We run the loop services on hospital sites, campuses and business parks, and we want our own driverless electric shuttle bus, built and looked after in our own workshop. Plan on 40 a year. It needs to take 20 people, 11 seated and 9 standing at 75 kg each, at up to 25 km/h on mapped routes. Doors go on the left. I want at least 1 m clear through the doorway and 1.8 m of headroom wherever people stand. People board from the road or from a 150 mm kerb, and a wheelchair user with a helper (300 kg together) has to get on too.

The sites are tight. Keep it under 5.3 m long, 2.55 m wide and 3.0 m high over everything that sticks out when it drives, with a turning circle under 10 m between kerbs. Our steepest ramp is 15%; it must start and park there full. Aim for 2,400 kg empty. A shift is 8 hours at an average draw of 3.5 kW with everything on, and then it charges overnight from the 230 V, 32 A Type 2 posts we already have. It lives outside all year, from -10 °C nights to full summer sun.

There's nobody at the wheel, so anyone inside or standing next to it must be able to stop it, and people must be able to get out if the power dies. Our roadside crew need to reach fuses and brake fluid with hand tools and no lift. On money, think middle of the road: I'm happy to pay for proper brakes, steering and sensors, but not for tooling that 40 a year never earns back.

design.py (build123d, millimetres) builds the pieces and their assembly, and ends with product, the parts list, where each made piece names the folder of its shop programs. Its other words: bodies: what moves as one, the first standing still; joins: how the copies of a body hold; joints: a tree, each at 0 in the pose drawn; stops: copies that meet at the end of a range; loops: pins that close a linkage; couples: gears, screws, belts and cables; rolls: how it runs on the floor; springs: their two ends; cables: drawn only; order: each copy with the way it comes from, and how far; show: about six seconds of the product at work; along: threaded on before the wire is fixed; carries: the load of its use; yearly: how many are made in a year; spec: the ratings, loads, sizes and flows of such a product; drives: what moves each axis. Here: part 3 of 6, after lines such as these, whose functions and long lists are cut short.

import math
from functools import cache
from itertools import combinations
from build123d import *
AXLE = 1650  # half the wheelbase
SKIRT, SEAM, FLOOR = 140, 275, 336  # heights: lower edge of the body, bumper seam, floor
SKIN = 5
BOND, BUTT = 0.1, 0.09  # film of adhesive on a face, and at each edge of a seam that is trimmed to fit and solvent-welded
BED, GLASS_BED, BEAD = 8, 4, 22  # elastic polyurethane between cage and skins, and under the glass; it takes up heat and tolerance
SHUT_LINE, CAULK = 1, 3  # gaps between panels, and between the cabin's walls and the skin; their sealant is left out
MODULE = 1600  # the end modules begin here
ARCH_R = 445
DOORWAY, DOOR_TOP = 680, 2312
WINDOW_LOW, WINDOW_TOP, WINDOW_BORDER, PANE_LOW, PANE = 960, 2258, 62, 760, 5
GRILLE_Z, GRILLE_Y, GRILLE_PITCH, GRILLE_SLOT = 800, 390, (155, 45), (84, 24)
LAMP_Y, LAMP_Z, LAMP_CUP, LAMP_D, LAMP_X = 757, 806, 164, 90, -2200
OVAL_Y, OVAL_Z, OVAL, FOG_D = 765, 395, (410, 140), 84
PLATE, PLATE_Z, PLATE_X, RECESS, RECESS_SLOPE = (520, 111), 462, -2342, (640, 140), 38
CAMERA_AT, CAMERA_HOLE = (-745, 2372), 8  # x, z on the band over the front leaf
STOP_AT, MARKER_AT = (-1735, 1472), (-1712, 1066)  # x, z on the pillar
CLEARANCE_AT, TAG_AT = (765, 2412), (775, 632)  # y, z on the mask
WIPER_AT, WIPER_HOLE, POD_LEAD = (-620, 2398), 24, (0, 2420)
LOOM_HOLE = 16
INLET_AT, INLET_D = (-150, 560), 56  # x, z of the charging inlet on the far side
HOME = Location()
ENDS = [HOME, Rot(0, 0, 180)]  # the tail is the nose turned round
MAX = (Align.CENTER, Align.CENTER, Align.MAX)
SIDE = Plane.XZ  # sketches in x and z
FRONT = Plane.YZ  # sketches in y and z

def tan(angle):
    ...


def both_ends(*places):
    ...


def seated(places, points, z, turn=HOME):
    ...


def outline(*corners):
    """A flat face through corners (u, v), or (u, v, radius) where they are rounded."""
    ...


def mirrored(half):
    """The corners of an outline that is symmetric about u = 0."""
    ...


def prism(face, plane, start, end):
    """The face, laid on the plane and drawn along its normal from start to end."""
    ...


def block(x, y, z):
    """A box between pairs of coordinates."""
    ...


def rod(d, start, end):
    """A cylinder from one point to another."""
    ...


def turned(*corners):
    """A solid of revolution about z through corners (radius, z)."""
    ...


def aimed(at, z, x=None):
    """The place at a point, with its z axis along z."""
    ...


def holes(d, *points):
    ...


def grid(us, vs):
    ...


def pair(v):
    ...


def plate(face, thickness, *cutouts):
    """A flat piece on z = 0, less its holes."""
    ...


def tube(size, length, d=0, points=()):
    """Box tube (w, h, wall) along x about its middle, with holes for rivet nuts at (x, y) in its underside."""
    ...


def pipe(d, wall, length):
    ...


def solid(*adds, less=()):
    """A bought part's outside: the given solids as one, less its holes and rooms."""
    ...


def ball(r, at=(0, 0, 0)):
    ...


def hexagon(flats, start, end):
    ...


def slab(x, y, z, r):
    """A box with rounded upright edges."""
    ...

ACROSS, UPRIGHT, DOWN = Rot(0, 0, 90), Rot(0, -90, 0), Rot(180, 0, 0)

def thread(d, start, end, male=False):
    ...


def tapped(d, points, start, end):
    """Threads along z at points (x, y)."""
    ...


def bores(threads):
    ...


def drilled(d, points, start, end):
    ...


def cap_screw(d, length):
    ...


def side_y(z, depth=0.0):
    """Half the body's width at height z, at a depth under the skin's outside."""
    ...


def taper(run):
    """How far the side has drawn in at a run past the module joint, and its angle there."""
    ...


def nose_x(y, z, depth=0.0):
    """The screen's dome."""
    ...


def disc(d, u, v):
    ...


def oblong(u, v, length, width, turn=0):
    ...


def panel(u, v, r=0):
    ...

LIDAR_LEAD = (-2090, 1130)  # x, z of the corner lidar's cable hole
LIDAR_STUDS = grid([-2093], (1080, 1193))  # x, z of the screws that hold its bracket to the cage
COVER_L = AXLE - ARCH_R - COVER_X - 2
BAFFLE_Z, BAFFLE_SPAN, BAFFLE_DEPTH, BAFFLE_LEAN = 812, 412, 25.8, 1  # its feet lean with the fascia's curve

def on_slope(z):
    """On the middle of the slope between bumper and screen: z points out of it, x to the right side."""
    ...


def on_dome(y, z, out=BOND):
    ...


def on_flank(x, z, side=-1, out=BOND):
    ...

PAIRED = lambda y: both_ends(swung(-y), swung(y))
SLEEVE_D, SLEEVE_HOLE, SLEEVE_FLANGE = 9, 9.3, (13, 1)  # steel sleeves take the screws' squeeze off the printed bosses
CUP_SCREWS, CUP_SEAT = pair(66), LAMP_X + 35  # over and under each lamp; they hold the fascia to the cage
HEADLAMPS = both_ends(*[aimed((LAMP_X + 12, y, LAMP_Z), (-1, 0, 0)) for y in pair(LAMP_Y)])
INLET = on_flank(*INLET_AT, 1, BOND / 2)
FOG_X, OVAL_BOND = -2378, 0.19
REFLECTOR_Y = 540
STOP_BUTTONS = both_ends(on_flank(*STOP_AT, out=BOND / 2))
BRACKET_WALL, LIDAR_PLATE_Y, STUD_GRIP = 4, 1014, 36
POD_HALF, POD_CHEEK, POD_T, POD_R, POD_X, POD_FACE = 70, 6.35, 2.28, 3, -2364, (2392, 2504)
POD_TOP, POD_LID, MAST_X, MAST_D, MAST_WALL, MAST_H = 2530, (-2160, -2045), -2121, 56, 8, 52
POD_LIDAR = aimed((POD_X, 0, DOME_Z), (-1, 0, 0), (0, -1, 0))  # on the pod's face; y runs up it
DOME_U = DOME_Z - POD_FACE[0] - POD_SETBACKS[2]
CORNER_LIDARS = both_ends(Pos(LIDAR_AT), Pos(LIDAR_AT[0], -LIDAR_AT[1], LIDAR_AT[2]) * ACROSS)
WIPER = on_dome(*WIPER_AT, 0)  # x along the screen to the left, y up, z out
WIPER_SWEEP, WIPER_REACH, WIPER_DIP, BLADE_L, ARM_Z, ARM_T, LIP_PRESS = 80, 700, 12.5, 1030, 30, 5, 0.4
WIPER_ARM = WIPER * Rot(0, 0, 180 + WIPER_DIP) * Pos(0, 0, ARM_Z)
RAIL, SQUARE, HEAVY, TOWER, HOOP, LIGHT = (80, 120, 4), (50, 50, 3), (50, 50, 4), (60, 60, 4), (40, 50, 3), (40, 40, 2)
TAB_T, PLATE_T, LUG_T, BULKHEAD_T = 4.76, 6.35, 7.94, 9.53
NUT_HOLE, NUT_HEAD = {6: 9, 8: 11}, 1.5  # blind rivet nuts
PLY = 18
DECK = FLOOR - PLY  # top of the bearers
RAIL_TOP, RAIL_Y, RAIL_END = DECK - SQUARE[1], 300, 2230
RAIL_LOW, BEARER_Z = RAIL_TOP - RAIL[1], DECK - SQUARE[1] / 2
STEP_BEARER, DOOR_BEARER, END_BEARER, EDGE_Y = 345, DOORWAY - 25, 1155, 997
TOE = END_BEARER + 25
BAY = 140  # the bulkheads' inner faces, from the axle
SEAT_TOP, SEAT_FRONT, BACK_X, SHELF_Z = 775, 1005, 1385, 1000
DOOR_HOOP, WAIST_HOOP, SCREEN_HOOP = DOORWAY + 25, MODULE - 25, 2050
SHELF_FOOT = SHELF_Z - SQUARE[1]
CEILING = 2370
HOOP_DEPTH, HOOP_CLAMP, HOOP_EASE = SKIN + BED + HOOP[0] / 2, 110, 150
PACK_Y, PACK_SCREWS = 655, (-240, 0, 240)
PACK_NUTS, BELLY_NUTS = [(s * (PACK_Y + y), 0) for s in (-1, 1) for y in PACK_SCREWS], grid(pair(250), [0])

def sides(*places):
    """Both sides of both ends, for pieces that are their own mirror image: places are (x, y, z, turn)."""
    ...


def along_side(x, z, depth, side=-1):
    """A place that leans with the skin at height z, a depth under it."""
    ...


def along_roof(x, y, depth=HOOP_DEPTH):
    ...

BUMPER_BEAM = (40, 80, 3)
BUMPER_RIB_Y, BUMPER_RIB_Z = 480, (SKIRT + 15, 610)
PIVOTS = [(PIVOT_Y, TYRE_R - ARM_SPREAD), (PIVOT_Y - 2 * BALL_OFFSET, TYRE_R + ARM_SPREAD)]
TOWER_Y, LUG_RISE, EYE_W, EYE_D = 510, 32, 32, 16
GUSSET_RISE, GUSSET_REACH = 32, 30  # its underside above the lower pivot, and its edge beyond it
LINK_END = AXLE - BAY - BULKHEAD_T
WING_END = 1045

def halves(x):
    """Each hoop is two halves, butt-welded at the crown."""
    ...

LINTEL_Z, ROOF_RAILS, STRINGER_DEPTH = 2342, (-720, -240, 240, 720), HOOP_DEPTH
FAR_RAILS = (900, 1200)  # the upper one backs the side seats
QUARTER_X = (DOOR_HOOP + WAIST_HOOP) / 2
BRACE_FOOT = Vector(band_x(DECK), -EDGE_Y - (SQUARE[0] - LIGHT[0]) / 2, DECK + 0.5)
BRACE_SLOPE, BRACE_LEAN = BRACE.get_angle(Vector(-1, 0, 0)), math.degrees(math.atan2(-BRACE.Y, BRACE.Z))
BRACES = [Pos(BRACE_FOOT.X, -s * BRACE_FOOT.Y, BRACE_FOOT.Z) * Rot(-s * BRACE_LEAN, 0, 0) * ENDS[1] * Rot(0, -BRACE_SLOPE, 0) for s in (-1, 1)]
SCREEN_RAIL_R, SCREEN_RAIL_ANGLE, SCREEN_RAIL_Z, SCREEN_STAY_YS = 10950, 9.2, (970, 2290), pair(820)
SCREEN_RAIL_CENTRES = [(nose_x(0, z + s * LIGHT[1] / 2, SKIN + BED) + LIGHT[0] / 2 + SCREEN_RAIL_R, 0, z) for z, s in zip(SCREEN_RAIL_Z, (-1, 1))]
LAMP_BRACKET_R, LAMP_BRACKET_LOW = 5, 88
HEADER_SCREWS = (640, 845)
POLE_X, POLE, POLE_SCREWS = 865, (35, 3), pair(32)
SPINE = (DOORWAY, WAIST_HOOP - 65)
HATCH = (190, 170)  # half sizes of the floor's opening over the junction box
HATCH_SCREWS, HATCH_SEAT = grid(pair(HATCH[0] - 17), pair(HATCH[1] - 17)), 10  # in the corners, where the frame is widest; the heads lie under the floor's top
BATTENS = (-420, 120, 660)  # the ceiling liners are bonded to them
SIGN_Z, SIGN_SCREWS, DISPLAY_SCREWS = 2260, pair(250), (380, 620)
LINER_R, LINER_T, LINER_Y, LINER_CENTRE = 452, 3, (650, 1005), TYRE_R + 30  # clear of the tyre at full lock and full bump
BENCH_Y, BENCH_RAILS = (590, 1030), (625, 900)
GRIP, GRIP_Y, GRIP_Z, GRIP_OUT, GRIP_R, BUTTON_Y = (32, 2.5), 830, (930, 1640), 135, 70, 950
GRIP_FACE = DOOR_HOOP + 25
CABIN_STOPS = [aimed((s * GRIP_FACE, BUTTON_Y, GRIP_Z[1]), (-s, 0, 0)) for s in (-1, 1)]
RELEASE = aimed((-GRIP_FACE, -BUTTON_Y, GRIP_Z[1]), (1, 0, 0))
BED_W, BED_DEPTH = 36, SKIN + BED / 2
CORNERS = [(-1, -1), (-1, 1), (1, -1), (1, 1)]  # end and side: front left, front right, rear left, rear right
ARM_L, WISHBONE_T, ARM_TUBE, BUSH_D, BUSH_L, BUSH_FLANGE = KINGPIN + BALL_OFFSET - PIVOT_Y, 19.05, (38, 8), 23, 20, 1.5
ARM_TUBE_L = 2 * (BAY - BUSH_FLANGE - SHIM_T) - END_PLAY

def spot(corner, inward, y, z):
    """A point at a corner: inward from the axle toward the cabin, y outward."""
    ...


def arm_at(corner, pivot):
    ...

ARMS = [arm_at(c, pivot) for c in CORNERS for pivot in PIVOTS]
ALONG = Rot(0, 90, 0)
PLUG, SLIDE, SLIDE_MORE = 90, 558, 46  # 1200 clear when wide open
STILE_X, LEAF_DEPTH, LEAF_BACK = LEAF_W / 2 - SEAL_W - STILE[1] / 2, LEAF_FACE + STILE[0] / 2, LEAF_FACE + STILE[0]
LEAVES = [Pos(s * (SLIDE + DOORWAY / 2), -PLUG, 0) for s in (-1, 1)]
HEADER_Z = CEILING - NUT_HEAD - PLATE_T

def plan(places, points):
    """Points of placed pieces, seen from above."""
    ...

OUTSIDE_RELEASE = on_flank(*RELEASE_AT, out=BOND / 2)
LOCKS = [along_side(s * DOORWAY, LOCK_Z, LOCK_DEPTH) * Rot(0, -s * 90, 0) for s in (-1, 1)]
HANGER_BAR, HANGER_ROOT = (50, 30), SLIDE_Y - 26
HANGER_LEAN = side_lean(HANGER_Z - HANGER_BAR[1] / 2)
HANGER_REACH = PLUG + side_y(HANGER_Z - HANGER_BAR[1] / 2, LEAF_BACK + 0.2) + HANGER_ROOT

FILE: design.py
@cache
def make_hanger_bar():  # under the hanger, against the twist of the leaf's weight
    (w, h), slope = HANGER_BAR, tan(HANGER_LEAN) * HANGER_BAR[1] / 2
    return prism(outline((0, -h / 2), (HANGER_REACH + slope, -h / 2), (HANGER_REACH - slope, h / 2), (0, h / 2)), SIDE, -w / 2, w / 2)


# a post at each jamb swings two arms, whose ball ends run in tracks on the leaf and keep it upright
TRACK, TRACK_Z, GUIDE_BALL = (28, 25, 3), (404, 2170), 21.6
TRACK_L, TRACK_SHIFT = 660, 8  # toward the meeting edge; wide open, the rollers stand 29 short of the stops
TRACKS = [along_side(0, z, LEAF_BACK + TRACK[0] / 2 + 0.05) for z in TRACK_Z]
BALLS = [(Pos(0, -PLUG, 0) * at * Pos(0, 0, -3)).position for at in TRACKS]
POST_X, POST_D, GUIDE_L, GUIDE_OUT, GUIDE_T, PIN_H = 712, 25, 182, 172, 9.53, 24
POST_WAY, POST_SPAN = (BALLS[1] - BALLS[0]).normalized(), (BALLS[1] - BALLS[0]).length
GUIDE_ANGLE = math.degrees(math.acos(GUIDE_OUT / GUIDE_L))
POSTS = [aimed(BALLS[0] + Vector(x, 0, 0), POST_WAY, (1, 0, 0)) * Pos(0, GUIDE_OUT, 0) for x in pair(POST_X)]  # z = 0 at the lower ball
GUIDES = [at * Rot(0, 0, -90 - s * GUIDE_ANGLE) * Pos(0, 0, z) for at, s in zip(POSTS, (-1, 1)) for z in (0, POST_SPAN)]
POST_FEET, BEARING_H, BEARING_HOLES = (-55, POST_SPAN + 42), 18, grid(pair(30), [0])
POST_SEATS = [at * seat for at in POSTS for seat in (Pos(0, 0, POST_FEET[0]), Pos(0, 0, POST_FEET[1]) * DOWN)]


@cache
def make_leaf_track():
    w, h, t = TRACK[0] / 2, TRACK[1] / 2, TRACK[2]
    return prism(outline(*mirrored([(w - t, h - t), (w - t, -h), (w, -h), (w, h)])), FRONT, -TRACK_L / 2, TRACK_L / 2)


@cache
def make_track_stop():
    w, h, t = TRACK[0] / 2, TRACK[1] / 2, TRACK[2]
    return plate(panel(pair(w - t - 0.2), (-h, h - t)), PLATE_T)


@cache
def make_guide_post():
    return pipe(POST_D, 3, POST_FEET[1] - POST_FEET[0] - 8)


@cache
def make_guide_arm():  # bowed round the door hoop
    return plate(outline((-22, -22, 20), (14, -22, 20), (80, 16, 40), (GUIDE_L + 9, -12, 11), (GUIDE_L + 9, 9, 9), (80, 44, 60), (26, 20, 30), (-22, 20, 20)), GUIDE_T, disc(POST_D + 0.3, 0, 0), disc(8, GUIDE_L, 0))


PIN_THREAD = [thread(8, (0, 0, -PIN_H), (0, 0, -PIN_H - 9), True)]


@cache
def make_guide_roller():
    return solid(ball(GUIDE_BALL / 2), rod(9, (0, 0, 0), (0, 0, -PIN_H)), hexagon(13, -PIN_H, 6 - PIN_H), *bores(PIN_THREAD))


@cache
def make_post_bearing():
    return solid(prism(oblong(0, 0, 78, 24), Plane.XY, 0, 6), rod(40, (0, 0, 0), (0, 0, BEARING_H)), less=[rod(POST_D + 0.2, (0, 0, 3), (0, 0, BEARING_H)), *drilled(6.6, BEARING_HOLES, 0, 6)])


@cache
def make_post_bracket():
    x = GRIP_FACE - POST_X
    return plate(outline((-44, 24, 10), (x + 32, 24, 10), (x + 32, -112, 6), (x, -112), (x, -24, 10), (-44, -24, 10)), LUG_T, *holes(6, *BEARING_HOLES))


# ---------------------------------------------------------------- step, drawn out
STEP_OUT, STEP_Y, STEP_TOP, STEP_BAR, TREAD_T = 280, (-1300, -700), 131, (25, 30, 3), 3.04
CHEEK_X = STEP_BEARER - 25 - TAB_T
STEP_TRACK_T, SHOE, SHOE_T = 25, (280, 20), 12.7
STEP_HALF, STEP_Z = CHEEK_X - STEP_TRACK_T - 0.5, STEP_TOP - STEP_BAR[1] / 2
SHOE_Y, SHOE_Z, STEP_LOW = STEP_Y[1] - SHOE[0] / 2 - 5, STEP_TOP - SHOE[1] / 2, STEP_TOP - STEP_BAR[1]  # nothing hangs under the step itself
STEP_TRACK_Y, STEP_TRACK_L, STEP_TRACK_H, STEP_TRACK_RISE = SHOE_Y + STEP_OUT / 2, 600, 60, 10
GROOVE, GROOVE_DEEP = (SHOE[0] + STEP_OUT + 0.4, SHOE[1] + 0.6), 13
STEP_SCREWS = grid((-260, -160, 160, 260), [23])  # along the track, and above its groove
PINION_Y, PINION_R, STEP_RACK = -724, 20, (-1012, -708)
PINION_Z, STEP_SHELF_Z = STEP_TOP + TREAD_T + 12 + PINION_R, 205
STEP_RACK_HOLES, STEP_MOTOR_HOLES = grid([0], (-960, -860, -760)), grid((30, 110), [PINION_Y + y for y in pair(45)])


@cache
def make_step_cheek():
    y = STEP_TRACK_Y
    shape = outline((y - 300, STEP_LOW, 8), (y + 300, STEP_LOW, 8), (y + 300, DECK - 8, 8), (y - 255, DECK - 8, 8), (y - 255, 200, 20), (y - 300, 165, 8))
    return plate(shape, TAB_T, *holes(9, *[(y + u, SHOE_Z + v) for u, v in STEP_SCREWS]), disc(40, y + 150, 235))


@cache
def make_step_shelf():
    return plate(panel(pair(CHEEK_X), (PINION_Y - 65, PINION_Y + 65)), PLATE_T, *holes(6, *STEP_MOTOR_HOLES))


@cache
def make_step_track():
    with BuildPart() as part:
        with Locations((0, STEP_TRACK_RISE)):
            Box(STEP_TRACK_L, STEP_TRACK_H, STEP_TRACK_T, align=MAX)
        with BuildSketch():
            SlotOverall(*GROOVE)
        extrude(amount=-GROOVE_DEEP, mode=Mode.SUBTRACT)
        add(drilled(8, STEP_SCREWS, -STEP_TRACK_T, 0), mode=Mode.SUBTRACT)
    return part.part


@cache
def make_step_side():
    return tube(STEP_BAR, STEP_Y[1] - STEP_Y[0] - STEP_BAR[0])


@cache
def make_step_nose():
    return tube(STEP_BAR, 2 * STEP_HALF)


@cache
def make_step_rung():
    return tube(STEP_BAR, 2 * (STEP_HALF - STEP_BAR[0]))


@cache
def make_step_shoe():
    return plate(oblong(0, 0, *SHOE), SHOE_T)


@cache
def make_step_tread():
    return plate(panel(pair(STEP_HALF - 14), (STEP_Y[0] + 14, STEP_Y[1] - 4), 6), TREAD_T, *holes(5.5, *STEP_RACK_HOLES))


STEP_MAT = (pair(STEP_HALF - 24), (STEP_Y[0] + 22, -1024))


@cache
def make_step_mat():
    return solid(slab(*STEP_MAT, (0, 3), 6))


STEP_UNIT = "rack and pinion drive, module 2, with 12 V 40 W worm gear motor, 10 N m, 20 rpm, encoder and end switches"
STEP_RACK_THREADS = tapped(5, STEP_RACK_HOLES, 0, 11)


@cache
def make_step_motor():
    return solid(block((16, 125), (PINION_Y - 32, PINION_Y + 32), (PINION_Z - 26, STEP_SHELF_Z)), block((16, 125), (PINION_Y - 55, PINION_Y + 55), (STEP_SHELF_Z - 6, STEP_SHELF_Z)), rod(54, (125, PINION_Y, PINION_Z + 4), (240, PINION_Y, PINION_Z + 4)),
                 less=[rod(12.1, (16, PINION_Y, PINION_Z), (60, PINION_Y, PINION_Z)), *drilled(6.6, STEP_MOTOR_HOLES, STEP_SHELF_Z - 6, STEP_SHELF_Z)])


@cache
def make_step_pinion():  # pinion and rack are drawn at their pitch lines
    return solid(rod(2 * PINION_R - 0.2, (-10, 0, 0), (10, 0, 0)), rod(12, (0, 0, 0), (59.9, 0, 0)))


@cache
def make_step_rack():
    return solid(block(pair(10), STEP_RACK, (0, 12)), less=bores(STEP_RACK_THREADS))


# ---------------------------------------------------------------- cabin
FLOOR_Y, SILL_Y, PANEL_T, SHELF_END, ROOF_LINER_T = 975, 1018, 2.28, 2085, 3
CLINCH_HOLE, SHELF_Y, DECK_Y = 8.7, 950, 985


INLET_DROP = (INLET_AT[0], 920)  # where the inlet's cable goes through the floor


@cache
def make_floor_centre():
    return plate(panel(pair(STEP_BEARER - 0.5), pair(SILL_Y)), PLY, disc(20, *INLET_DROP), panel(pair(HATCH[0]), pair(HATCH[1]), 20))


@cache
def make_floor_hatch():  # over the service disconnect and the fuses
    with BuildPart() as part:
        add(plate(panel(pair(HATCH[0] - 2), pair(HATCH[1] - 2), 18), PLY, disc(25, 0, HATCH[1] - 75), *holes(6.6, *HATCH_SCREWS)))
        add(drilled(18.5, HATCH_SCREWS, HATCH_SEAT, PLY), mode=Mode.SUBTRACT)
    return part.part


@cache
def make_floor_end():
    half = [(FLOOR_Y, -TOE, 0), (FLOOR_Y, 3 - DOORWAY, 8), (SILL_Y, 3 - DOORWAY, 0), (SILL_Y, -STEP_BEARER - 0.5, 0)]
    return plate(outline(*[(x, y, r) for y, x, r in mirrored(half)]), PLY, *holes(6.6, *[(u - POLE_X, 0) for u in POLE_SCREWS]))


def wall_outline(low, high):
    """A wall across the cabin, from skin to skin."""
    return outline(*mirrored([(side_y(z, SKIN + CAULK), z) for z in (low, (low + high) / 2, high)]))


@cache
def make_threshold():
    return plate(panel(pair(DOORWAY - 3), (-1032, -962), 4), TREAD_T)


# the wheelchair ramp folds out by hand over the threshold: 13% from a 150 kerb with the body knelt, 300 kg; its swing ends with its tip on the road and its back clear of the threshold
RAMP, RAMP_T, RAMP_MAT_T, RAMP_SWING, HINGE_X, HINGE_RISE, HINGE_REACH = (800, 1120), 7.94, 3, 198.3, 340, 12.5, 10
RAMP_BEVEL, RAMP_BEVEL_ANGLE = 6, 30  # eases the wheels over the hinged edge
RAMP_AXIS = Pos(0, -988, FLOOR + TREAD_T + HINGE_RISE)
HINGE_UNIT, HINGE_L = "three-part aluminium weld-on hinge 16 x 120 with flag and 8 mm stainless pin", 120


def ramp_grip(grow=0):
    return oblong(0, RAMP[1] - 50, 130 + grow, 32 + grow)


def ramp_blank():
    return plate(outline(*mirrored([(RAMP[0] / 2, HINGE_REACH), (RAMP[0] / 2, HINGE_REACH + RAMP[1], 30)])), RAMP_T, ramp_grip())


@cache
def make_ramp():
    with BuildPart() as part:
        add(ramp_blank())
        tread = part.faces().sort_by(Axis.Z)[0]
        chamfer(tread.edges().sort_by(Axis.Y)[0], RAMP_BEVEL / tan(RAMP_BEVEL_ANGLE), RAMP_BEVEL, reference=tread)
    return part.part


@cache
def make_ramp_mat():
    return solid(plate(panel(pair(RAMP[0] / 2 - 10), (32, RAMP[1]), 20), RAMP_MAT_T, ramp_grip(4)))


@cache
def make_hinge_foot():  # a knuckle on each side of the leaf's
    ends = [(s * (HINGE_L / 4 + 0.2), s * HINGE_L / 2) for s in (-1, 1)]
    return solid(rod(8, (-HINGE_L / 2, 0, 0), (HINGE_L / 2, 0, 0)), *[shape for a, b in ends for shape in (rod(16, (a, 0, 0), (b, 0, 0)), block((a, b), pair(6), (-HINGE_RISE, -3)))])


@cache
def make_hinge_leaf():  # its flag laps the ramp's back
    half, back = HINGE_L / 4, RAMP_T - HINGE_RISE
    return solid(rod(16, (-half, 0, 0), (half, 0, 0)), block(pair(half), (3, HINGE_REACH + 15), (back, back + 6)), less=[rod(8.1, (-half, 0, 0), (half, 0, 0))])


@cache
def make_toe_board():
    return plate(wall_outline(FLOOR + 0.5, SEAT_TOP - SQUARE[1] - 0.5), PANEL_T)


SEAT_W, SEAT_T, SEAT_X, SEAT_SCREWS, SEAT_YS, BENCH_XS = 420, 8, 975, grid([130], pair(192)), (-675, -225, 225, 675), (-440, 0, 440)
SEAT_FOLD = dict(t=SEAT_T, legs=(25, 300, 470), bends=((-60, 30), (82, 70)), base=1, width=SEAT_W, corners=(20, 70), drill=[(1, *p, 6.6) for p in SEAT_SCREWS])
END_SEATS = [Pos(-SEAT_X, y, SEAT_TOP + TAB_T) * ENDS[1] for y in SEAT_YS]
SIDE_SEATS = [Pos(x, BENCH_Y[0] - 11.5, SEAT_TOP + TAB_T) * ACROSS for x in BENCH_XS]
SEATS = [*both_ends(*END_SEATS), *SIDE_SEATS]


@cache
def make_seat_deck():
    return plate(panel((-BACK_X, 25 - SEAT_FRONT), pair(DECK_Y), 5), TAB_T, *holes(CLINCH_HOLE, *plan(END_SEATS, SEAT_SCREWS)))


DECK_WING = (BACK_X - TOE + 20, side_y(SEAT_TOP, SKIN + CAULK) - DECK_Y - 1)


@cache
def make_deck_wing():  # closes the deck to the skin, behind the brace
    return plate(panel(pair(DECK_WING[0] / 2), pair(DECK_WING[1] / 2), 3), TAB_T)


@cache
def make_bench_deck():
    return plate(panel(pair(DOORWAY - 2), (BENCH_Y[0], 960), 5), TAB_T, *holes(CLINCH_HOLE, *plan(SIDE_SEATS, SEAT_SCREWS)))


@cache
def make_back_wall():
    return plate(wall_outline(SEAT_TOP, SHELF_Z + TAB_T), PANEL_T)


def fold_line(t, legs, bends, base, **_):
    """Where each leg of a folded strip starts, as a place on its underside; the base leg starts at the origin, along x."""
    starts = [HOME]
    for leg, (angle, r) in zip(legs, bends):
        centre = r + t if angle > 0 else -r
        starts.append(starts[-1] * Pos(leg, 0, centre) * Rot(0, -angle, 0) * Pos(0, 0, -centre))
    return [starts[base].inverse() * at for at in starts]


def folded(t, legs, bends, base, width, corners=(0, 0), drill=()):
    """A strip of sheet: flat legs, bends (angle, inner radius) between them, radii at its two ends, holes (leg, along, across, d)."""
    starts, last = fold_line(t, legs, bends, base), len(legs) - 1
    with BuildPart() as part:
        for k, (at, leg) in enumerate(zip(starts, legs)):
            first, second = corners[0] * (k == 0), corners[1] * (k == last)
            shape = outline((0, -width / 2, first), (leg, -width / 2, second), (leg, width / 2, second), (0, width / 2, first))
            add(at * plate(shape, t, *[disc(d, u, v) for i, u, v, d in drill if i == k]))
            if k < last:
                angle, r = bends[k]
                end = at * Pos(leg, 0, 0) * (FRONT * panel(pair(width / 2), (0, t)))
                revolve(end, Axis((leg, 0, r + t if angle > 0 else -r), (0, -math.copysign(1, angle), 0)).located(at), abs(angle))
    return part.part


@cache
def make_seat_shell():
    return folded(**SEAT_FOLD)


BACK_RAIL = Pos(-SEAT_X, 0, SEAT_TOP + TAB_T) * ENDS[1] * fold_line(**SEAT_FOLD)[2] * Pos(377, 0, -HEAVY[1] / 2) * ACROSS


@cache
def make_back_rail():  # between the side braces; the four seat backs of an end lean on it, 90 under their tops
    return tube(HEAVY, round(-2 * BRACE_FOOT.Y - LIGHT[0] + 2 * tan(BRACE_LEAN) * (BACK_RAIL.position.Z - 30 - DECK), 1))


@cache
def make_seat_cushion():
    return plate(panel((0, 296), pair(178), 35), 25)


@cache
def make_back_cushion():
    return plate(panel((30, 440), pair(178), 50), 25)


LINER_FOLD = dict(t=LINER_T, legs=(40, 40), bends=((-150, LINER_R),), base=0, width=LINER_Y[1] - LINER_Y[0])


@cache
def make_arch_liner():
    return folded(**LINER_FOLD)


LINER_Z, LINER_SPAN, CEILING_LAMP, FLANGE_D = CEILING - ROOF_LINER_T, (-532, 870), (400, 330), 90
LINER_JOINT = POLE_X - FLANGE_D / 2 - 2


@cache
def make_ceiling_liner():
    return plate(panel(pair(LINER_JOINT), LINER_SPAN, 3), ROOF_LINER_T, *holes(LOOM_HOLE, *grid(pair(CEILING_LAMP[0]), CEILING_LAMP[1:])))


@cache
def make_ceiling_end():
    return plate(panel((LINER_JOINT + 1, WAIST_HOOP - 25), LINER_SPAN, 3), ROOF_LINER_T, oblong(POLE_X - 50, 0, FLANGE_D + 104, FLANGE_D + 4))


# a lining closes each corner pillar between the two hoops; the looms rise behind it
LINING_X, LINING_Y, LINING_Z = (WAIST_HOOP, SCREEN_HOOP + 48), 830, (SHELF_Z + TAB_T, 2255)


@cache
def make_front_pillar_lining():
    return plate(panel(LINING_X, LINING_Z), ROOF_LINER_T)


@cache
def make_rear_pillar_lining():  # notched under the electronics hood
    (x0, x1), (low, high) = LINING_X, LINING_Z
    return plate(outline((x0, low), (x0 + 30, low), (x0 + 30, low + 145, 10), (x0 + 340, low + 145, 10), (x0 + 340, low), (x1, low), (x1, high), (x0, high)), ROOF_LINER_T)


@cache
def make_lining_cheek():
    (low, high), y = LINING_Z, LINING_Y + ROOF_LINER_T
    return plate(outline((y, low), *[(side_y(z, HOOP_DEPTH + 26), z) for z in (low, (2 * low + high) / 3, (low + 2 * high) / 3, high)], (y, high)), ROOF_LINER_T)


@cache
def make_ceiling_lamp():
    return solid(slab(pair(220), pair(30), (-14, 0), 25))


POLE_ENDS = both_ends(Pos(-POLE_X, 0, FLOOR), Pos(-POLE_X, 0, CEILING - NUT_HEAD) * DOWN)


@cache
def make_grab_pole():
    return pipe(*POLE, CEILING - NUT_HEAD - FLOOR - 2 * TAB_T)


@cache
def make_pole_flange():
    return plate(disc(FLANGE_D, 0, 0), TAB_T, disc(14, 0, 0), *holes(6.6, *grid(POLE_SCREWS, [0])))


def hung_box(length, depth, height, reach, screws):
    """A housing that hangs by a flange under a sign rail; reach is from the rail's middle to its back."""
    x = (reach, reach + math.copysign(depth, reach))
    return solid(block(x, pair(length / 2), (-height, -0.5)), block((-math.copysign(20, reach), x[1]), (screws[0] - 25, screws[1] + 25), (-5, 0)), less=drilled(6.6, grid([0], screws), -5, 0))


SIGNS = both_ends(Pos(50 - SCREEN_HOOP, 0, SIGN_Z - NUT_HEAD))


@cache
def make_destination_sign():
    return hung_box(1500, 70, 205, -40, SIGN_SCREWS)


DISPLAY = Pos(SCREEN_HOOP - 50, -sum(DISPLAY_SCREWS) / 2, SIGN_Z - NUT_HEAD)
DISPLAY_HOLES = pair((DISPLAY_SCREWS[1] - DISPLAY_SCREWS[0]) / 2)


@cache
def make_cabin_screen():
    return hung_box(420, 45, 440, -40, DISPLAY_HOLES)


CABIN_STOP_THREAD = [thread(22, (0, 0, 0), (0, 0, -15), True)]


@cache
def make_cabin_stop_button():
    return turned((0, -47), (9, -47), (9, -15), (11, -15), (11, 0), (15, 0), (15, 11), (9, 11), (9, 20), (20, 20), (20, 37, 9), (0, 39))


# ---------------------------------------------------------------- battery: four packs in parallel, each two sealed modules in series in a drained tray
TRAY_T, LID_T, PACK_W, PACK_H, TRAY_R, HEAT_T = 2.28, 1.52, 590, 119.5, 3, 1.5
PACK_X, PACK_SPAN = (STEP_BEARER + END_BEARER) / 2, END_BEARER - STEP_BEARER
TRAY_BASE, TRAY_FLANGE = PACK_SPAN - 66, 40
TRAY_BOLT = TRAY_FLANGE - (PACK_SPAN - TRAY_BASE) / 2 + 2 * TRAY_R + TRAY_T
TRAY_FOLD = dict(t=TRAY_T, legs=(TRAY_FLANGE, PACK_H - 2 * (TRAY_R + TRAY_T), TRAY_BASE, PACK_H - 2 * (TRAY_R + TRAY_T), TRAY_FLANGE), bends=((-90, TRAY_R), (90, TRAY_R), (90, TRAY_R), (-90, TRAY_R)), base=2, width=PACK_W,
                 drill=[(leg, u, y, 9) for leg, u in ((0, TRAY_BOLT), (4, TRAY_FLANGE - TRAY_BOLT)) for y in PACK_SCREWS] + [(2, TRAY_BASE / 2, y, 9) for y in PACK_SCREWS])  # screw holes, and drains between the modules
PACKS = [Pos(x, y, RAIL_TOP - LID_T - PACK_H) for x in pair(PACK_X) for y in pair(PACK_Y)]
PACK_LEADS = [(PACK_X - 516, 235), (PACK_X - 484, 235), (PACK_X - 500, 175)]  # holes for the two poles and the cell monitors' lead, toward the middle of the vehicle
LIDS = [at * Pos(0, 0, PACK_H + LID_T / 2) * turn * Pos(0, 0, -LID_T / 2) for at, turn in zip(PACKS, (HOME, DOWN, Rot(0, 180, 0), ENDS[1]))]
MODULE_SIZE = (360, 550, 106)
HEATING_MAT = (350, 566)  # its lead stands on the lip beside the module


@cache
def make_battery_tray():
    return folded(**TRAY_FOLD)


@cache
def make_battery_end():
    half = TRAY_BASE / 2 + TRAY_R
    return plate(outline((-half, TRAY_T, TRAY_R + 1), (half, TRAY_T, TRAY_R + 1), (half, PACK_H - 0.8), (-half, PACK_H - 0.8)), TRAY_T)


@cache
def make_battery_lid():
    return plate(panel(pair(PACK_SPAN / 2 + 15), pair(PACK_W / 2), 6), LID_T, *holes(17, *grid(pair(PACK_SPAN / 2), PACK_SCREWS)), *holes(20, *PACK_LEADS))


@cache
def make_lid_grommet():
    return turned((7.5, -3), (9.5, -3), (10.8, -0.5), (10.8, 0), (10, 0), (10, LID_T), (12, LID_T), (12, LID_T + 2, 0.8), (7.5, LID_T + 2))


@cache
def make_heating_mat():
    return plate(panel(pair(HEATING_MAT[0] / 2), pair(HEATING_MAT[1] / 2), 5), HEAT_T)


@cache
def make_battery_module():
    l, w, h = MODULE_SIZE
    return solid(slab(pair(l / 2), pair(w / 2), (0, h), 8), less=[block((x - 1, x + 1), pair(w / 2 - 60), (h - 3, h)) for x in (-90, 0, 90)])


# ---------------------------------------------------------------- electrics: bought boxes on plates and shelves
BELLY_Z, TRAY_Z, RACK_TOP, FOOT = RAIL_LOW - NUT_HEAD - PLATE_T, RAIL_TOP + PLATE_T, SHELF_Z + TAB_T, 5
BOXES = {  # place, and length, width and height without the feet
    "junction": (Pos(0, 0, BELLY_Z + PLATE_T), (380, 340, 92)),
    "charger": (Pos(-2035, -340, TRAY_Z), (300, 230, 110)),
    "converter": (Pos(-2035, -95, TRAY_Z), (260, 160, 80)),
    "brakes": (Pos(-2035, 420, TRAY_Z), (220, 170, 150)),
    "inverter": (Pos(2148, 0, TRAY_Z) * ACROSS, (320, 150, 130)),
    "backup": (Pos(-2035, 110, RAIL_TOP - FOOT), (270, 175, 190)),  # it goes up through a window, and is changed from below
    "sounder": (Pos(-2120, 234, TRAY_Z), (110, 60, 90)),
    "air": (Pos(2148, -370, TRAY_Z) * ACROSS, (220, 150, 150)),
    "climate": (Pos(-1760, 0, RACK_TOP) * ACROSS, (820, 380, 240)),
    "computer": (Pos(1760, -330, RACK_TOP), (260, 200, 95)),
    "master": (Pos(1760, -90, RACK_TOP), (220, 150, 55)),
    "body": (Pos(1760, 110, RACK_TOP), (200, 130, 50)),
    "first aid": (Pos(-1760, 700, RACK_TOP), (260, 150, 110)),
    "extinguisher": (Pos(-1760, -700, RACK_TOP), (340, 110, 115)),
}
BOARD_AT, BOARD, BOARD_T, STANDOFF = Pos(1760, 340, RACK_TOP), (170, 110), 1.6, 10
BOARD_PLUGS = dict(zip(("loops", "supply", "master", "brakes", "inverter", "body", "locks", "contactors", "release"), [*grid((-60, -20, 20, 60), pair(40)), (60, 0)]))
BOARD_HOLES = grid(pair(BOARD[0] / 2 - 5), pair(BOARD[1] / 2 - 5))
HOOD_T, HOOD_TOP, HOOD_W = 1.52, 330, LINING_Y - 2  # two halves, from lining to lining
HOOD_FEET = [(leg, u, y, 6.6) for leg, u in ((0, 11), (4, 17)) for y in pair(380)]
HOOD_FOLD = dict(t=HOOD_T, legs=(28, 150, HOOD_TOP, 150, 28), bends=((90, 2), (-90, 2), (-90, 2), (90, 2)), base=2, width=HOOD_W, drill=HOOD_FEET + [(3, u, y, 9) for u in (30, 120) for y in range(-300, 301, 50)])
HOODS = [Pos(1760 - HOOD_TOP / 2, y, RACK_TOP + 150 + 4 + HOOD_T) for y in pair(HOOD_W / 2 + 1)]
HOOD_SCREWS = [at * fold_line(**HOOD_FOLD)[leg] * Pos(u, y, HOOD_T) for at in HOODS for leg, u, y, _ in HOOD_FEET]
SHELF_LOOMS, LOOM_SLOT = {-1: grid([-1845], pair(LINING_Y + 55)), 1: grid([1845], pair(600))}, (150, 80)  # behind the linings, and under the hood
EXHAUST_AT, EXHAUST_D, EXHAUST_L = (-1676, 130), 200, 700
UNDER_FLOOR, ON_SHELVES = list(BOXES)[:8], list(BOXES)[8:]
BELLY_SCREWS, EARTH_AT = [(x, y) for x, _ in BELLY_NUTS for y in pair(RAIL_Y)], (-2040, -500)


def feet(name):
    l, w, _ = BOXES[name][1]
    return grid(pair(l / 2 + 11), pair(w / 2 - 16))


def feet_plan(*names):
    return [p for name in names for p in plan([BOXES[name][0]], feet(name))]


def unit_box(name, fins=0):
    l, w, h = BOXES[name][1]
    slots = [block(pair(l / 2), (y - 4, y + 4), (h - fins, h)) for y in range(20 - w // 2, w // 2 - 16, 16)] if fins else []
    return solid(slab(pair(l / 2), pair(w / 2), (0, h), 8), slab(pair(l / 2 + 20), pair(w / 2 - 5), (0, FOOT), 6), less=[*slots, *drilled(7.2, feet(name), 0, FOOT)])


@cache
def make_belly_plate():
    return plate(panel(pair(280), pair(RAIL_Y + 25), 15), PLATE_T, *holes(6, *feet_plan("junction")), *holes(9, *BELLY_SCREWS))


@cache
def make_front_equipment_plate():
    at, (l, w, _) = BOXES["backup"]
    window = Pos(at.position.X, at.position.Y) * panel(pair(l / 2 + 1), pair(w / 2 + 1), 8)
    return plate(panel((-RAIL_END + 5, -1860), pair(520), 15), PLATE_T, window, *holes(6, *feet_plan("charger", "converter", "brakes", "backup", "sounder"), EARTH_AT))


@cache
def make_rear_equipment_plate():
    return plate(panel((2060, RAIL_END - 2), pair(520), 15), PLATE_T, *holes(6, *feet_plan("inverter", "air")))


def shelf(end, *cutouts):
    return plate(panel(sorted((end * (BACK_X + PANEL_T), end * SHELF_END)), pair(SHELF_Y), 5), TAB_T, *cutouts, *[oblong(*at, *LOOM_SLOT) for at in SHELF_LOOMS[end]])


@cache
def make_front_shelf():
    intake = panel((-1880, -1610), (-350, -90), 25)  # the heat pump draws from the bay behind the grille; its leads come up here too
    return shelf(-1, intake, disc(EXHAUST_D - 4, *EXHAUST_AT), *holes(CLINCH_HOLE, *feet_plan("climate", "first aid", "extinguisher")))


@cache
def make_exhaust_duct():  # blows the heat pump's used air down to the road
    r = EXHAUST_D / 2
    return turned((r - 1, -EXHAUST_L), (r, -EXHAUST_L), (r, -1), (r + 8, -1), (r + 8, 0), (r - 1, 0))


@cache
def make_rear_shelf():
    return shelf(1, *holes(CLINCH_HOLE, *feet_plan("computer", "master", "body"), *plan(HOOD_SCREWS, [(0, 0)])), *holes(3, *plan([BOARD_AT], BOARD_HOLES)))


@cache
def make_shelf_wing():
    """Closes the cabin between the shelf and the skin, round the hoops."""
    depth = SKIN + CAULK + 1
    edge = lambda x, r=0: (-x, side_y(SHELF_Z, depth) - taper(max(x - MODULE, 0))[0], r)
    notch = lambda x, y: [edge(x - 28), (28 - x, y, 4), (-28 - x, y, 4), edge(x + 28)]
    front = [(nose_x(y, SHELF_Z, depth), y) for y in (940, 700, 470, 240, 0.5)]
    inner = [(-SHELF_END - 1, 0.5), (-SHELF_END - 1, SHELF_Y + 1), (-BACK_X - PANEL_T, SHELF_Y + 1)]
    return plate(outline(edge(BACK_X + PANEL_T), *notch(WAIST_HOOP, 1002 - BED), edge(1750), edge(1900), *notch(SCREEN_HOOP, 982 - BED), edge(2130), (-2168, 1000, 40), *front, *inner), TAB_T)


@cache
def make_loom_grommet():  # the foam that stops it after wiring is left out
    ring = lambda grow, low, high: prism(oblong(0, 0, LOOM_SLOT[0] + grow, LOOM_SLOT[1] + grow), Plane.XY, low, high)
    return solid(ring(10, -2, 0), ring(0, 0, TAB_T), ring(10, TAB_T, TAB_T + 2), less=[ring(-4, -2, TAB_T + 2)])


@cache
def make_electronics_hood():
    return folded(**HOOD_FOLD)


@cache
def make_junction_box():
    top = BOXES["junction"][1][2]
    return solid(unit_box("junction"), slab(pair(45), (60, 120), (top, top + 30), 8), block(pair(40), (84, 96), (top + 30, top + 55)))  # the service disconnect stands under the floor hatch


@cache
def make_charger():
    return unit_box("charger", 18)


EARTH_THREAD = [thread(6, (0, 0, 0), (0, 0, -7), True)]


@cache
def make_earth_stud():
    return solid(rod(14, (0, 0, 0), (0, 0, 3)), hexagon(10, 3, 12), *bores(EARTH_THREAD))


@cache
def make_converter():
    return unit_box("converter", 15)


@cache
def make_backup_battery():
    return unit_box("backup")


@cache
def make_sounder():
    return unit_box("sounder")


@cache
def make_air_supply():
    return unit_box("air", 10)


@cache
def make_brake_pressure_unit():
    return unit_box("brakes")


@cache
def make_inverter():
    return unit_box("inverter", 25)


@cache
def make_climate_unit():
    return unit_box("climate", 6)


@cache
def make_driving_computer():
    return unit_box("computer", 20)


@cache
def make_master_controller():
    return unit_box("master")


@cache
def make_body_controller():
    return unit_box("body")


@cache
def make_first_aid_box():
    return unit_box("first aid")


@cache
def make_extinguisher():
    l, w, h = BOXES["extinguisher"][1]
    return solid(rod(w, (-l / 2, 0, h - w / 2 - 1), (l / 2 - 70, 0, h - w / 2 - 1)), rod(36, (0, 0, h - w / 2), (l / 2, 0, h - w / 2)), slab(pair(l / 2 + 20), pair(w / 2 - 5), (0, FOOT), 6), less=drilled(6.6, feet("extinguisher"), 0, FOOT))


@cache
def make_interlock_board():
    return plate(panel(pair(BOARD[0] / 2), pair(BOARD[1] / 2), 2), BOARD_T, *holes(3.2, *BOARD_HOLES))


STANDOFF_THREADS = [thread(3, (0, 0, 0), (0, 0, -6), True), thread(3, (0, 0, STANDOFF), (0, 0, STANDOFF - 6))]

@cache
def make_board_standoff():
    return solid(hexagon(5.5, 0, STANDOFF), *bores(STANDOFF_THREADS[:1]), less=bores(STANDOFF_THREADS[1:]))


# ---------------------------------------------------------------- screws, by what they hold
WASHER_T = 1.6


@cache
def make_board_screw():
    return cap_screw(3, 6)


@cache
def make_rail_screw():
    return cap_screw(5, 16)


@cache
def make_block_screw():
    return cap_screw(5, 18)


@cache
def make_nut_screw():
    return cap_screw(5, 20)


@cache
def make_actuator_screw():
    return cap_screw(5, 12)


def foot_screws(names):
    return [screw for name in names for screw in seated([BOXES[name][0]], feet(name), *((0, DOWN) if name == "backup" else (FOOT,)))]


@cache
def make_unit_screw():
    return cap_screw(6, 12)


@cache
def make_shelf_screw():
    return cap_screw(6, 16)


SIGN_HEADS = [*seated(SIGNS, grid([0], SIGN_SCREWS), -5, DOWN), *seated([DISPLAY], grid([0], DISPLAY_HOLES), -5, DOWN)]
POLE_HEADS, SEAT_HEADS = seated(POLE_ENDS[1::2], grid(POLE_SCREWS, [0]), TAB_T), seated(SEATS, SEAT_SCREWS, SEAT_T + WASHER_T)


@cache
def make_seat_screw():
    return cap_screw(6, 20)


def beyond(heads, grip):
    """The places a grip's length along screws, from under their heads."""
    return [at * Pos(0, 0, -grip) for at in heads]


CLINCHED = {"Seat deck": beyond(SEAT_HEADS[:16], SEAT_T + WASHER_T + TAB_T), "Bench deck": beyond(SEAT_HEADS[16:], SEAT_T + WASHER_T + TAB_T),
            "Front shelf": beyond(foot_screws(["climate", "first aid", "extinguisher"]), FOOT + TAB_T), "Rear shelf": [*beyond(foot_screws(["computer", "master", "body"]), FOOT + TAB_T), *beyond(HOOD_SCREWS, HOOD_T + TAB_T)]}


@cache
def make_clinch_nut():
    return solid(rod(11, (0, 0, 0), (0, 0, 4)), rod(CLINCH_HOLE, (0, 0, 0), (0, 0, -0.9)), less=[rod(6, (0, 0, -0.9), (0, 0, 4))])


@cache
def make_large_washer():
    return plate(disc(18, 0, 0), WASHER_T, disc(6.4, 0, 0))


@cache
def make_floor_screw():
    return cap_screw(6, 35)


def sleeve(length):
    r, (flange, t) = SLEEVE_D / 2, SLEEVE_FLANGE
    return turned((3.25, -length), (r, -length), (r, 0), (flange / 2, 0), (flange / 2, t), (3.25, t))


@cache
def make_lamp_sleeve():
    return sleeve(CUP_SEAT - LAMP_X - 12)


@cache
def make_bracket_sleeve():
    return sleeve(STUD_GRIP)


LAMP_SEATS = [Pos(0, 0, z) * at for at in HEADLAMPS for z in CUP_SCREWS]
BRACKET_SEATS = both_ends(*[aimed((x, s * (LIDAR_PLATE_Y + STUD_GRIP), z), (0, s, 0)) for s in (-1, 1) for x, z in LIDAR_STUDS])


@cache
def make_lamp_screw():
    return cap_screw(6, 30)


@cache
def make_bracket_screw():
    return cap_screw(6, 45)


@cache
def make_dome_screw():
    return solid(turned((0, 0), (4, 0), (4, 3.1, 1.5), (0, 3.1)), rod(4.2, (0, 0, 0), (0, 0, -13)))


PACK_HEADS = seated(PACKS, grid(pair(PACK_SPAN / 2), PACK_SCREWS), PACK_H - TRAY_T, DOWN)
HEADER_HEADS, BELLY_HEADS = seated([HOME], grid(pair(DOOR_BEARER), [-y for y in HEADER_SCREWS]), HEADER_Z, DOWN), seated([HOME], BELLY_SCREWS, BELLY_Z, DOWN)


@cache
def make_frame_screw():
    return cap_screw(8, 25)


@cache
def make_plate_screw():
    return cap_screw(8, 30)


def rivet_nut(d, head, length, neck, neck_end):  # drawn before its neck is folded, with the body swollen to its hole
    return solid(rod(head, (0, 0, 0), (0, 0, NUT_HEAD)), rod(NUT_HOLE[d], (0, 0, 0), (0, 0, -length)), less=[rod(d, (0, 0, 0), (0, 0, -length)), rod(neck, (0, 0, NUT_HEAD), (0, 0, -neck_end))])


@cache
def make_large_rivet_nut():
    return rivet_nut(8, 16, 19, 9, 11)


@cache
def make_small_rivet_nut():
    return rivet_nut(6, 13, 14, 7.2, 7.5)


@cache
def make_wiper_nut():
    return solid(hexagon(13, 0, 6.8), rod(12.2, (0, 0, 6.8), (0, 0, 9.2)), less=[rod(8, (0, 0, 0), (0, 0, 10))])


# ---------------------------------------------------------------- the shuttle
RIB_XS = (-1080, -790, -520, 520, 790, 1080)
BUMPER_RIBS = [at * Pos(0, TAB_T / 2, 0) * Location(SIDE) for at in PAIRED(BUMPER_RIB_Y)]
FOG_LAMPS = [at * aimed((FOG_X, 0, OVAL_Z), (-1, 0, 0)) for at in PAIRED(OVAL_Y)]
NUMBER_PLATES = both_ends(aimed((PLATE_X - BOND, 0, PLATE_Z), (-1, 0, 0), (0, 1, 0)))
PIVOT_ENDS = [aimed(spot(c, s * (BAY + BULKHEAD_T), *pivot), (-s * c[0], 0, 0)) for c in CORNERS for pivot in PIVOTS for s in (-1, 1)]
LEAF_TRACKS = [[leaf * Pos(s * TRACK_SHIFT, 0, 0) * at for at in TRACKS] for leaf, s in zip(LEAVES, (1, -1))]
PLACES = {
    "End mask": ENDS,
    "Lower bumper": ENDS,
    "Left pillar panel": ENDS,
    "Right pillar panel": ENDS,
    "Roof cap": ENDS,
    "Roof": [HOME],
    "Left window surround": ENDS,
    "Right window surround": ENDS,
    "Centre panel": [ENDS[1]],
    "Door header panel": [HOME],
    "Sill panel": ENDS,
    "Sill flap": [HOME],
    "Drip rail": [along_side(0, DOOR_TOP + 16, -BOND)],
    "Sill cover": both_ends(*[Pos(s * (AXLE - ARCH_R - COVER_L / 2), 0, 0) for s in (-1, 1)]),
    "Fascia": ENDS,
    "Grille baffle": [at * on_slope(BAFFLE_Z) * Pos(-BAFFLE_SPAN / 2, 0, -BAFFLE_DEPTH) for at in PAIRED(GRILLE_Y)],
    "Screen surround": ENDS,
    "Windscreen": ENDS,
    "Left quarter glass": ENDS,
    "Right quarter glass": ENDS,
    "Centre glass": [ENDS[1]],
    "Windscreen bed": ENDS,
    "Left quarter bed": ENDS,
    "Right quarter bed": ENDS,
    "Centre glass bed": [ENDS[1]],
    "Left lamp cup": ENDS,
    "Right lamp cup": ENDS,
    "Headlamp": HEADLAMPS[:2],
    "Tail lamp": HEADLAMPS[2:],
    "Lamp nut": [at * Pos(0, 0, -3) * DOWN for at in HEADLAMPS],
    "Charging inlet": [INLET],
    "Inlet nut": [INLET * Pos(0, 0, -SKIN - BOND) * DOWN],
    "Bumper oval": PAIRED(OVAL_Y),
    "Fog lamp": FOG_LAMPS[:2],
    "Reversing lamp": FOG_LAMPS[2:],
    "Rear reflector": PAIRED(REFLECTOR_Y)[2:],
    "Sensor bezel": PAIRED(TAG_AT[0]),
    "Ultrasonic sensor": PAIRED(TAG_AT[0]),
    "Nose ring": ENDS,
    "Number plate": NUMBER_PLATES,
    "Plate cap": seated(NUMBER_PLATES, grid(pair(PLATE[0] / 2 - 22), [0]), 3),
    "Side camera": both_ends(on_flank(*CAMERA_AT, out=GLASS_BED + PANE + BOND)),
    "Clearance lamp": both_ends(*[on_dome(y, CLEARANCE_AT[1]) for y in pair(CLEARANCE_AT[0])]),
    "Side marker": both_ends(*[on_flank(*MARKER_AT, s) for s in (-1, 1)]),
    "Stop button base": STOP_BUTTONS,
    "Stop button head": STOP_BUTTONS,
    "Left fascia horn": ENDS,
    "Right fascia horn": ENDS,
    "Left lidar shield": ENDS,
    "Right lidar shield": ENDS,
    "Left lidar bracket": ENDS,
    "Right lidar bracket": ENDS,
    "Lead bung": sides((-LIDAR_LEAD[0], side_y(LIDAR_LEAD[1]) - taper(-LIDAR_LEAD[0] - MODULE)[0], LIDAR_LEAD[1], Rot(90, 0, 0) * Pos(0, 0, -6)))
    + sides((-LIDAR_LEAD[0], LIDAR_PLATE_Y - PLATE_T / 2, LIDAR_LEAD[1], Rot(90, 0, 0) * Pos(0, 0, -6))),
    "Lidar": CORNER_LIDARS,
    "Dome lidar": [POD_LIDAR],
    "Roof pod": [POD_LIDAR * Rot(0, 0, 90) * DOWN * Pos(-DOME_U, 0, 0)],
    "Pod cheek": [Location(SIDE.offset(y)) for y in (POD_HALF - POD_CHEEK, -POD_HALF)],
    "Pod lid": [Pos(0, 0, POD_TOP - POD_T)],
    "Pod mast": [Pos(MAST_X, 0, POD_TOP)],
    "Roof antenna": [Pos(MAST_X, 0, POD_TOP + MAST_H)],
    "Large blanking plug": [ENDS[1] * on_dome(*WIPER_AT, BOND / 2), ENDS[1] * OUTSIDE_RELEASE],
    "Small blanking plug": [ENDS[1] * on_dome(*POD_LEAD, BOND / 2)],
    "Wiper motor": [WIPER],
    "Wiper saddle": [WIPER],
    "Wiper spindle": [WIPER * Rot(0, 0, WIPER_DIP)],
    "Panel nut": [WIPER * Pos(0, 0, 0.05), *[at * Pos(0, 0, -PLATE_T - 8) for at in (*CABIN_STOPS, RELEASE)], *[at * Pos(0, 0, -SKIN - BOND - 8) for at in (*STOP_BUTTONS, OUTSIDE_RELEASE)], *[at * Pos(0, 0, PLATE_T) for at in LOCKS]],
    "Wiper arm": [WIPER_ARM],
    "Wiper blade": [WIPER_ARM],
    "Main rail": [Pos(0, y, RAIL_TOP - RAIL[1] / 2) for y in pair(RAIL_Y)],
    "Step bearer": both_ends(Pos(-STEP_BEARER, 0, BEARER_Z) * ACROSS),
    "Door bearer": both_ends(Pos(-DOOR_BEARER, 0, BEARER_Z) * ACROSS),
    "End bearer": both_ends(Pos(-END_BEARER, 0, BEARER_Z) * ACROSS),
    "Sill rail": both_ends(Pos(0, -EDGE_Y, BEARER_Z)),
    "Edge rail": sides(((END_BEARER + DOOR_HOOP) / 2, EDGE_Y, BEARER_Z, HOME)),
    "Bumper beam": both_ends(Pos(-RAIL_END - BUMPER_BEAM[0] / 2, 0, RAIL_TOP - BUMPER_BEAM[1] / 2) * ACROSS),
    "Bumper rib": BUMPER_RIBS,
    "Sill rib": both_ends(*[Pos(x - PLATE_T / 2, 0, 0) * Location(FRONT) for x in RIB_XS]),
    "Bulkhead": both_ends(*[Pos(x - AXLE, 0, 0) * Location(FRONT) for x in (BAY, -BAY - BULKHEAD_T)]),
    "Torque lug": [Pos(LINK_END, 0, 0) * Location(FRONT)],
    "Pivot gusset": [arm_at(c, PIVOTS[0]) * Pos(0, 0, GUSSET_RISE) for c in CORNERS],
    "Tower beam": sides((AXLE, TOWER_Y, SHELF_FOOT - TOWER[1] / 2, HOME)),
    "Seat post": sides((TOE + 25, RAIL_Y, (SEAT_TOP - SQUARE[1] + RAIL_TOP) / 2, UPRIGHT)),
    "Seat link": sides(((LINK_END + SEAT_FRONT + 25) / 2, RAIL_Y, SEAT_TOP - 25, HOME)),
    "Seat rail": both_ends(Pos(-SEAT_FRONT, 0, SEAT_TOP - 25) * ACROSS),
    "Seat wing": sides((TOE + 25, (WING_END + RAIL_Y + 25) / 2, SEAT_TOP - 25, ACROSS)),
    "Seat tie": both_ends(Pos(-TOE - 25, 0, SEAT_TOP - 25) * ACROSS),
    "Shelf beam": both_ends(Pos(50 - WAIST_HOOP, 0, SHELF_FOOT + 25) * ACROSS),
    "Screen beam": both_ends(Pos(50 - SCREEN_HOOP, 0, SHELF_FOOT + 25) * ACROSS),
    "Shelf rail": sides(((SCREEN_HOOP + WAIST_HOOP) / 2 - 50, TOWER_Y, SHELF_FOOT + 25, HOME)),
    "Door hoop": halves(DOOR_HOOP),
    "Waist hoop": halves(WAIST_HOOP),
    "Screen hoop": halves(SCREEN_HOOP),
    "Centre stringer": [*both_ends(along_side(0, LINTEL_Z, STRINGER_DEPTH)), *[along_side(0, z, STRINGER_DEPTH, 1) for z in FAR_RAILS], *[along_roof(0, y) for y in ROOF_RAILS]],
    "Quarter stringer": both_ends(*[along_side(-QUARTER_X, LINTEL_Z, STRINGER_DEPTH, s) for s in (-1, 1)], *[along_roof(-QUARTER_X, y) for y in ROOF_RAILS]),
    "Pillar stringer": both_ends(*[along_side(-(SCREEN_HOOP + WAIST_HOOP) / 2, 2150, HOOP_DEPTH + 21, s) for s in (-1, 1)]),
    "Side brace": both_ends(*BRACES),
    "Back rail": both_ends(BACK_RAIL),
    "Screen rail": both_ends(*[aimed(at, (0, -1, 0), (0, 0, 1)) * Rot(-SCREEN_RAIL_ANGLE / 2, 0, 0) * Pos(0, SCREEN_RAIL_R, 0) for at in SCREEN_RAIL_CENTRES]),
    "Screen stay": both_ends(*[Pos(0, y, SIGN_Z + SQUARE[1]) for y in SCREEN_STAY_YS]),
    "Lamp bracket": both_ends(*[aimed((CUP_SEAT, y, LAMP_Z - LAMP_BRACKET_LOW), (1, 0, 0), (0, 0, 1)) for y in pair(LAMP_Y)]),
    "Lidar plate": both_ends(*[Pos(0, y, 0) * Location(SIDE) for y in (PLATE_T - LIDAR_PLATE_Y, LIDAR_PLATE_Y)]),
    "Pole plate": both_ends(Pos(0, 0, DECK - BULKHEAD_T)),
    "Hatch frame": [Pos(0, 0, DECK - TAB_T)],
    "Door beam": both_ends(Pos(-DOOR_BEARER, 0, CEILING + 25) * ACROSS),
    "Ceiling beam": both_ends(Pos(45 - WAIST_HOOP, 0, CEILING + 20) * ACROSS),
    "Ceiling spine": both_ends(Pos(-sum(SPINE) / 2, 0, CEILING + 25)),
    "Ceiling batten": [Pos(0, y, CEILING + 20) for y in BATTENS],
    "End batten": [Pos(x, y, CEILING + 20) for x in pair(sum(SPINE) / 2) for y in BATTENS[::2]],
    "Sign rail": both_ends(Pos(50 - SCREEN_HOOP, 0, SIGN_Z + 25) * ACROSS),
    "Wheel house wall": both_ends(*[aimed((-AXLE, y, 0), (0, 1, 0), (-1, 0, 0)) for y in (-975, -685, 680, 970)]),
    "Bench bracket": [Pos(x, 0, 0) * Location(FRONT) for x in (-DOORWAY, DOORWAY - PLATE_T)],
    "Bench rail": [Pos(0, y, SEAT_TOP - 25) for y in BENCH_RAILS],
    "Handrail bracket": [end * Pos(x, 0, z) * Location(FRONT) for end, levels in zip(ENDS, (GRIP_Z[1:], GRIP_Z)) for x in (GRIP_FACE, -GRIP_FACE - PLATE_T) for z in levels],
    "Handrail": [Pos(s * GRIP_FACE, -GRIP_Y, GRIP_Z[0]) * Rot(0, 0, s * 90) for s in (-1, 1)],
    "Door hoop bed": both_ends(Pos(-DOOR_HOOP, 0, 0)),
    "Waist hoop bed": both_ends(Pos(-WAIST_HOOP, 0, 0)),
    "Screen hoop bed": ENDS,
    "Centre stringer bed": [*both_ends(along_side(0, LINTEL_Z, BED_DEPTH)), along_side(0, FAR_RAILS[0], BED_DEPTH, 1), *[along_roof(0, y, BED_DEPTH) * Rot(90, 0, 0) for y in ROOF_RAILS]],
    "Quarter stringer bed": both_ends(*[along_side(-QUARTER_X, LINTEL_Z, BED_DEPTH, s) for s in (-1, 1)], *[along_roof(-QUARTER_X, y, BED_DEPTH) * Rot(90, 0, 0) for y in ROOF_RAILS]),
    "Edge rail bed": both_ends(*[Pos(x, 0, 0) for x in pair((END_BEARER + DOOR_HOOP) / 2)]),
    "Left brace bed": ENDS,
    "Right brace bed": ENDS,
    "Lower screen bed": ENDS,
    "Upper screen bed": ENDS,
    "Sill rib bed": both_ends(*[Pos(x, 0, 0) for x in RIB_XS]),
    "Bumper rib bed": BUMPER_RIBS,
    "Wishbone": [at * Pos(0, 0, -WISHBONE_T / 2) for at in ARMS],
    "Wishbone tube": [at * ALONG * Pos(0, 0, -ARM_TUBE_L / 2) for at in ARMS],
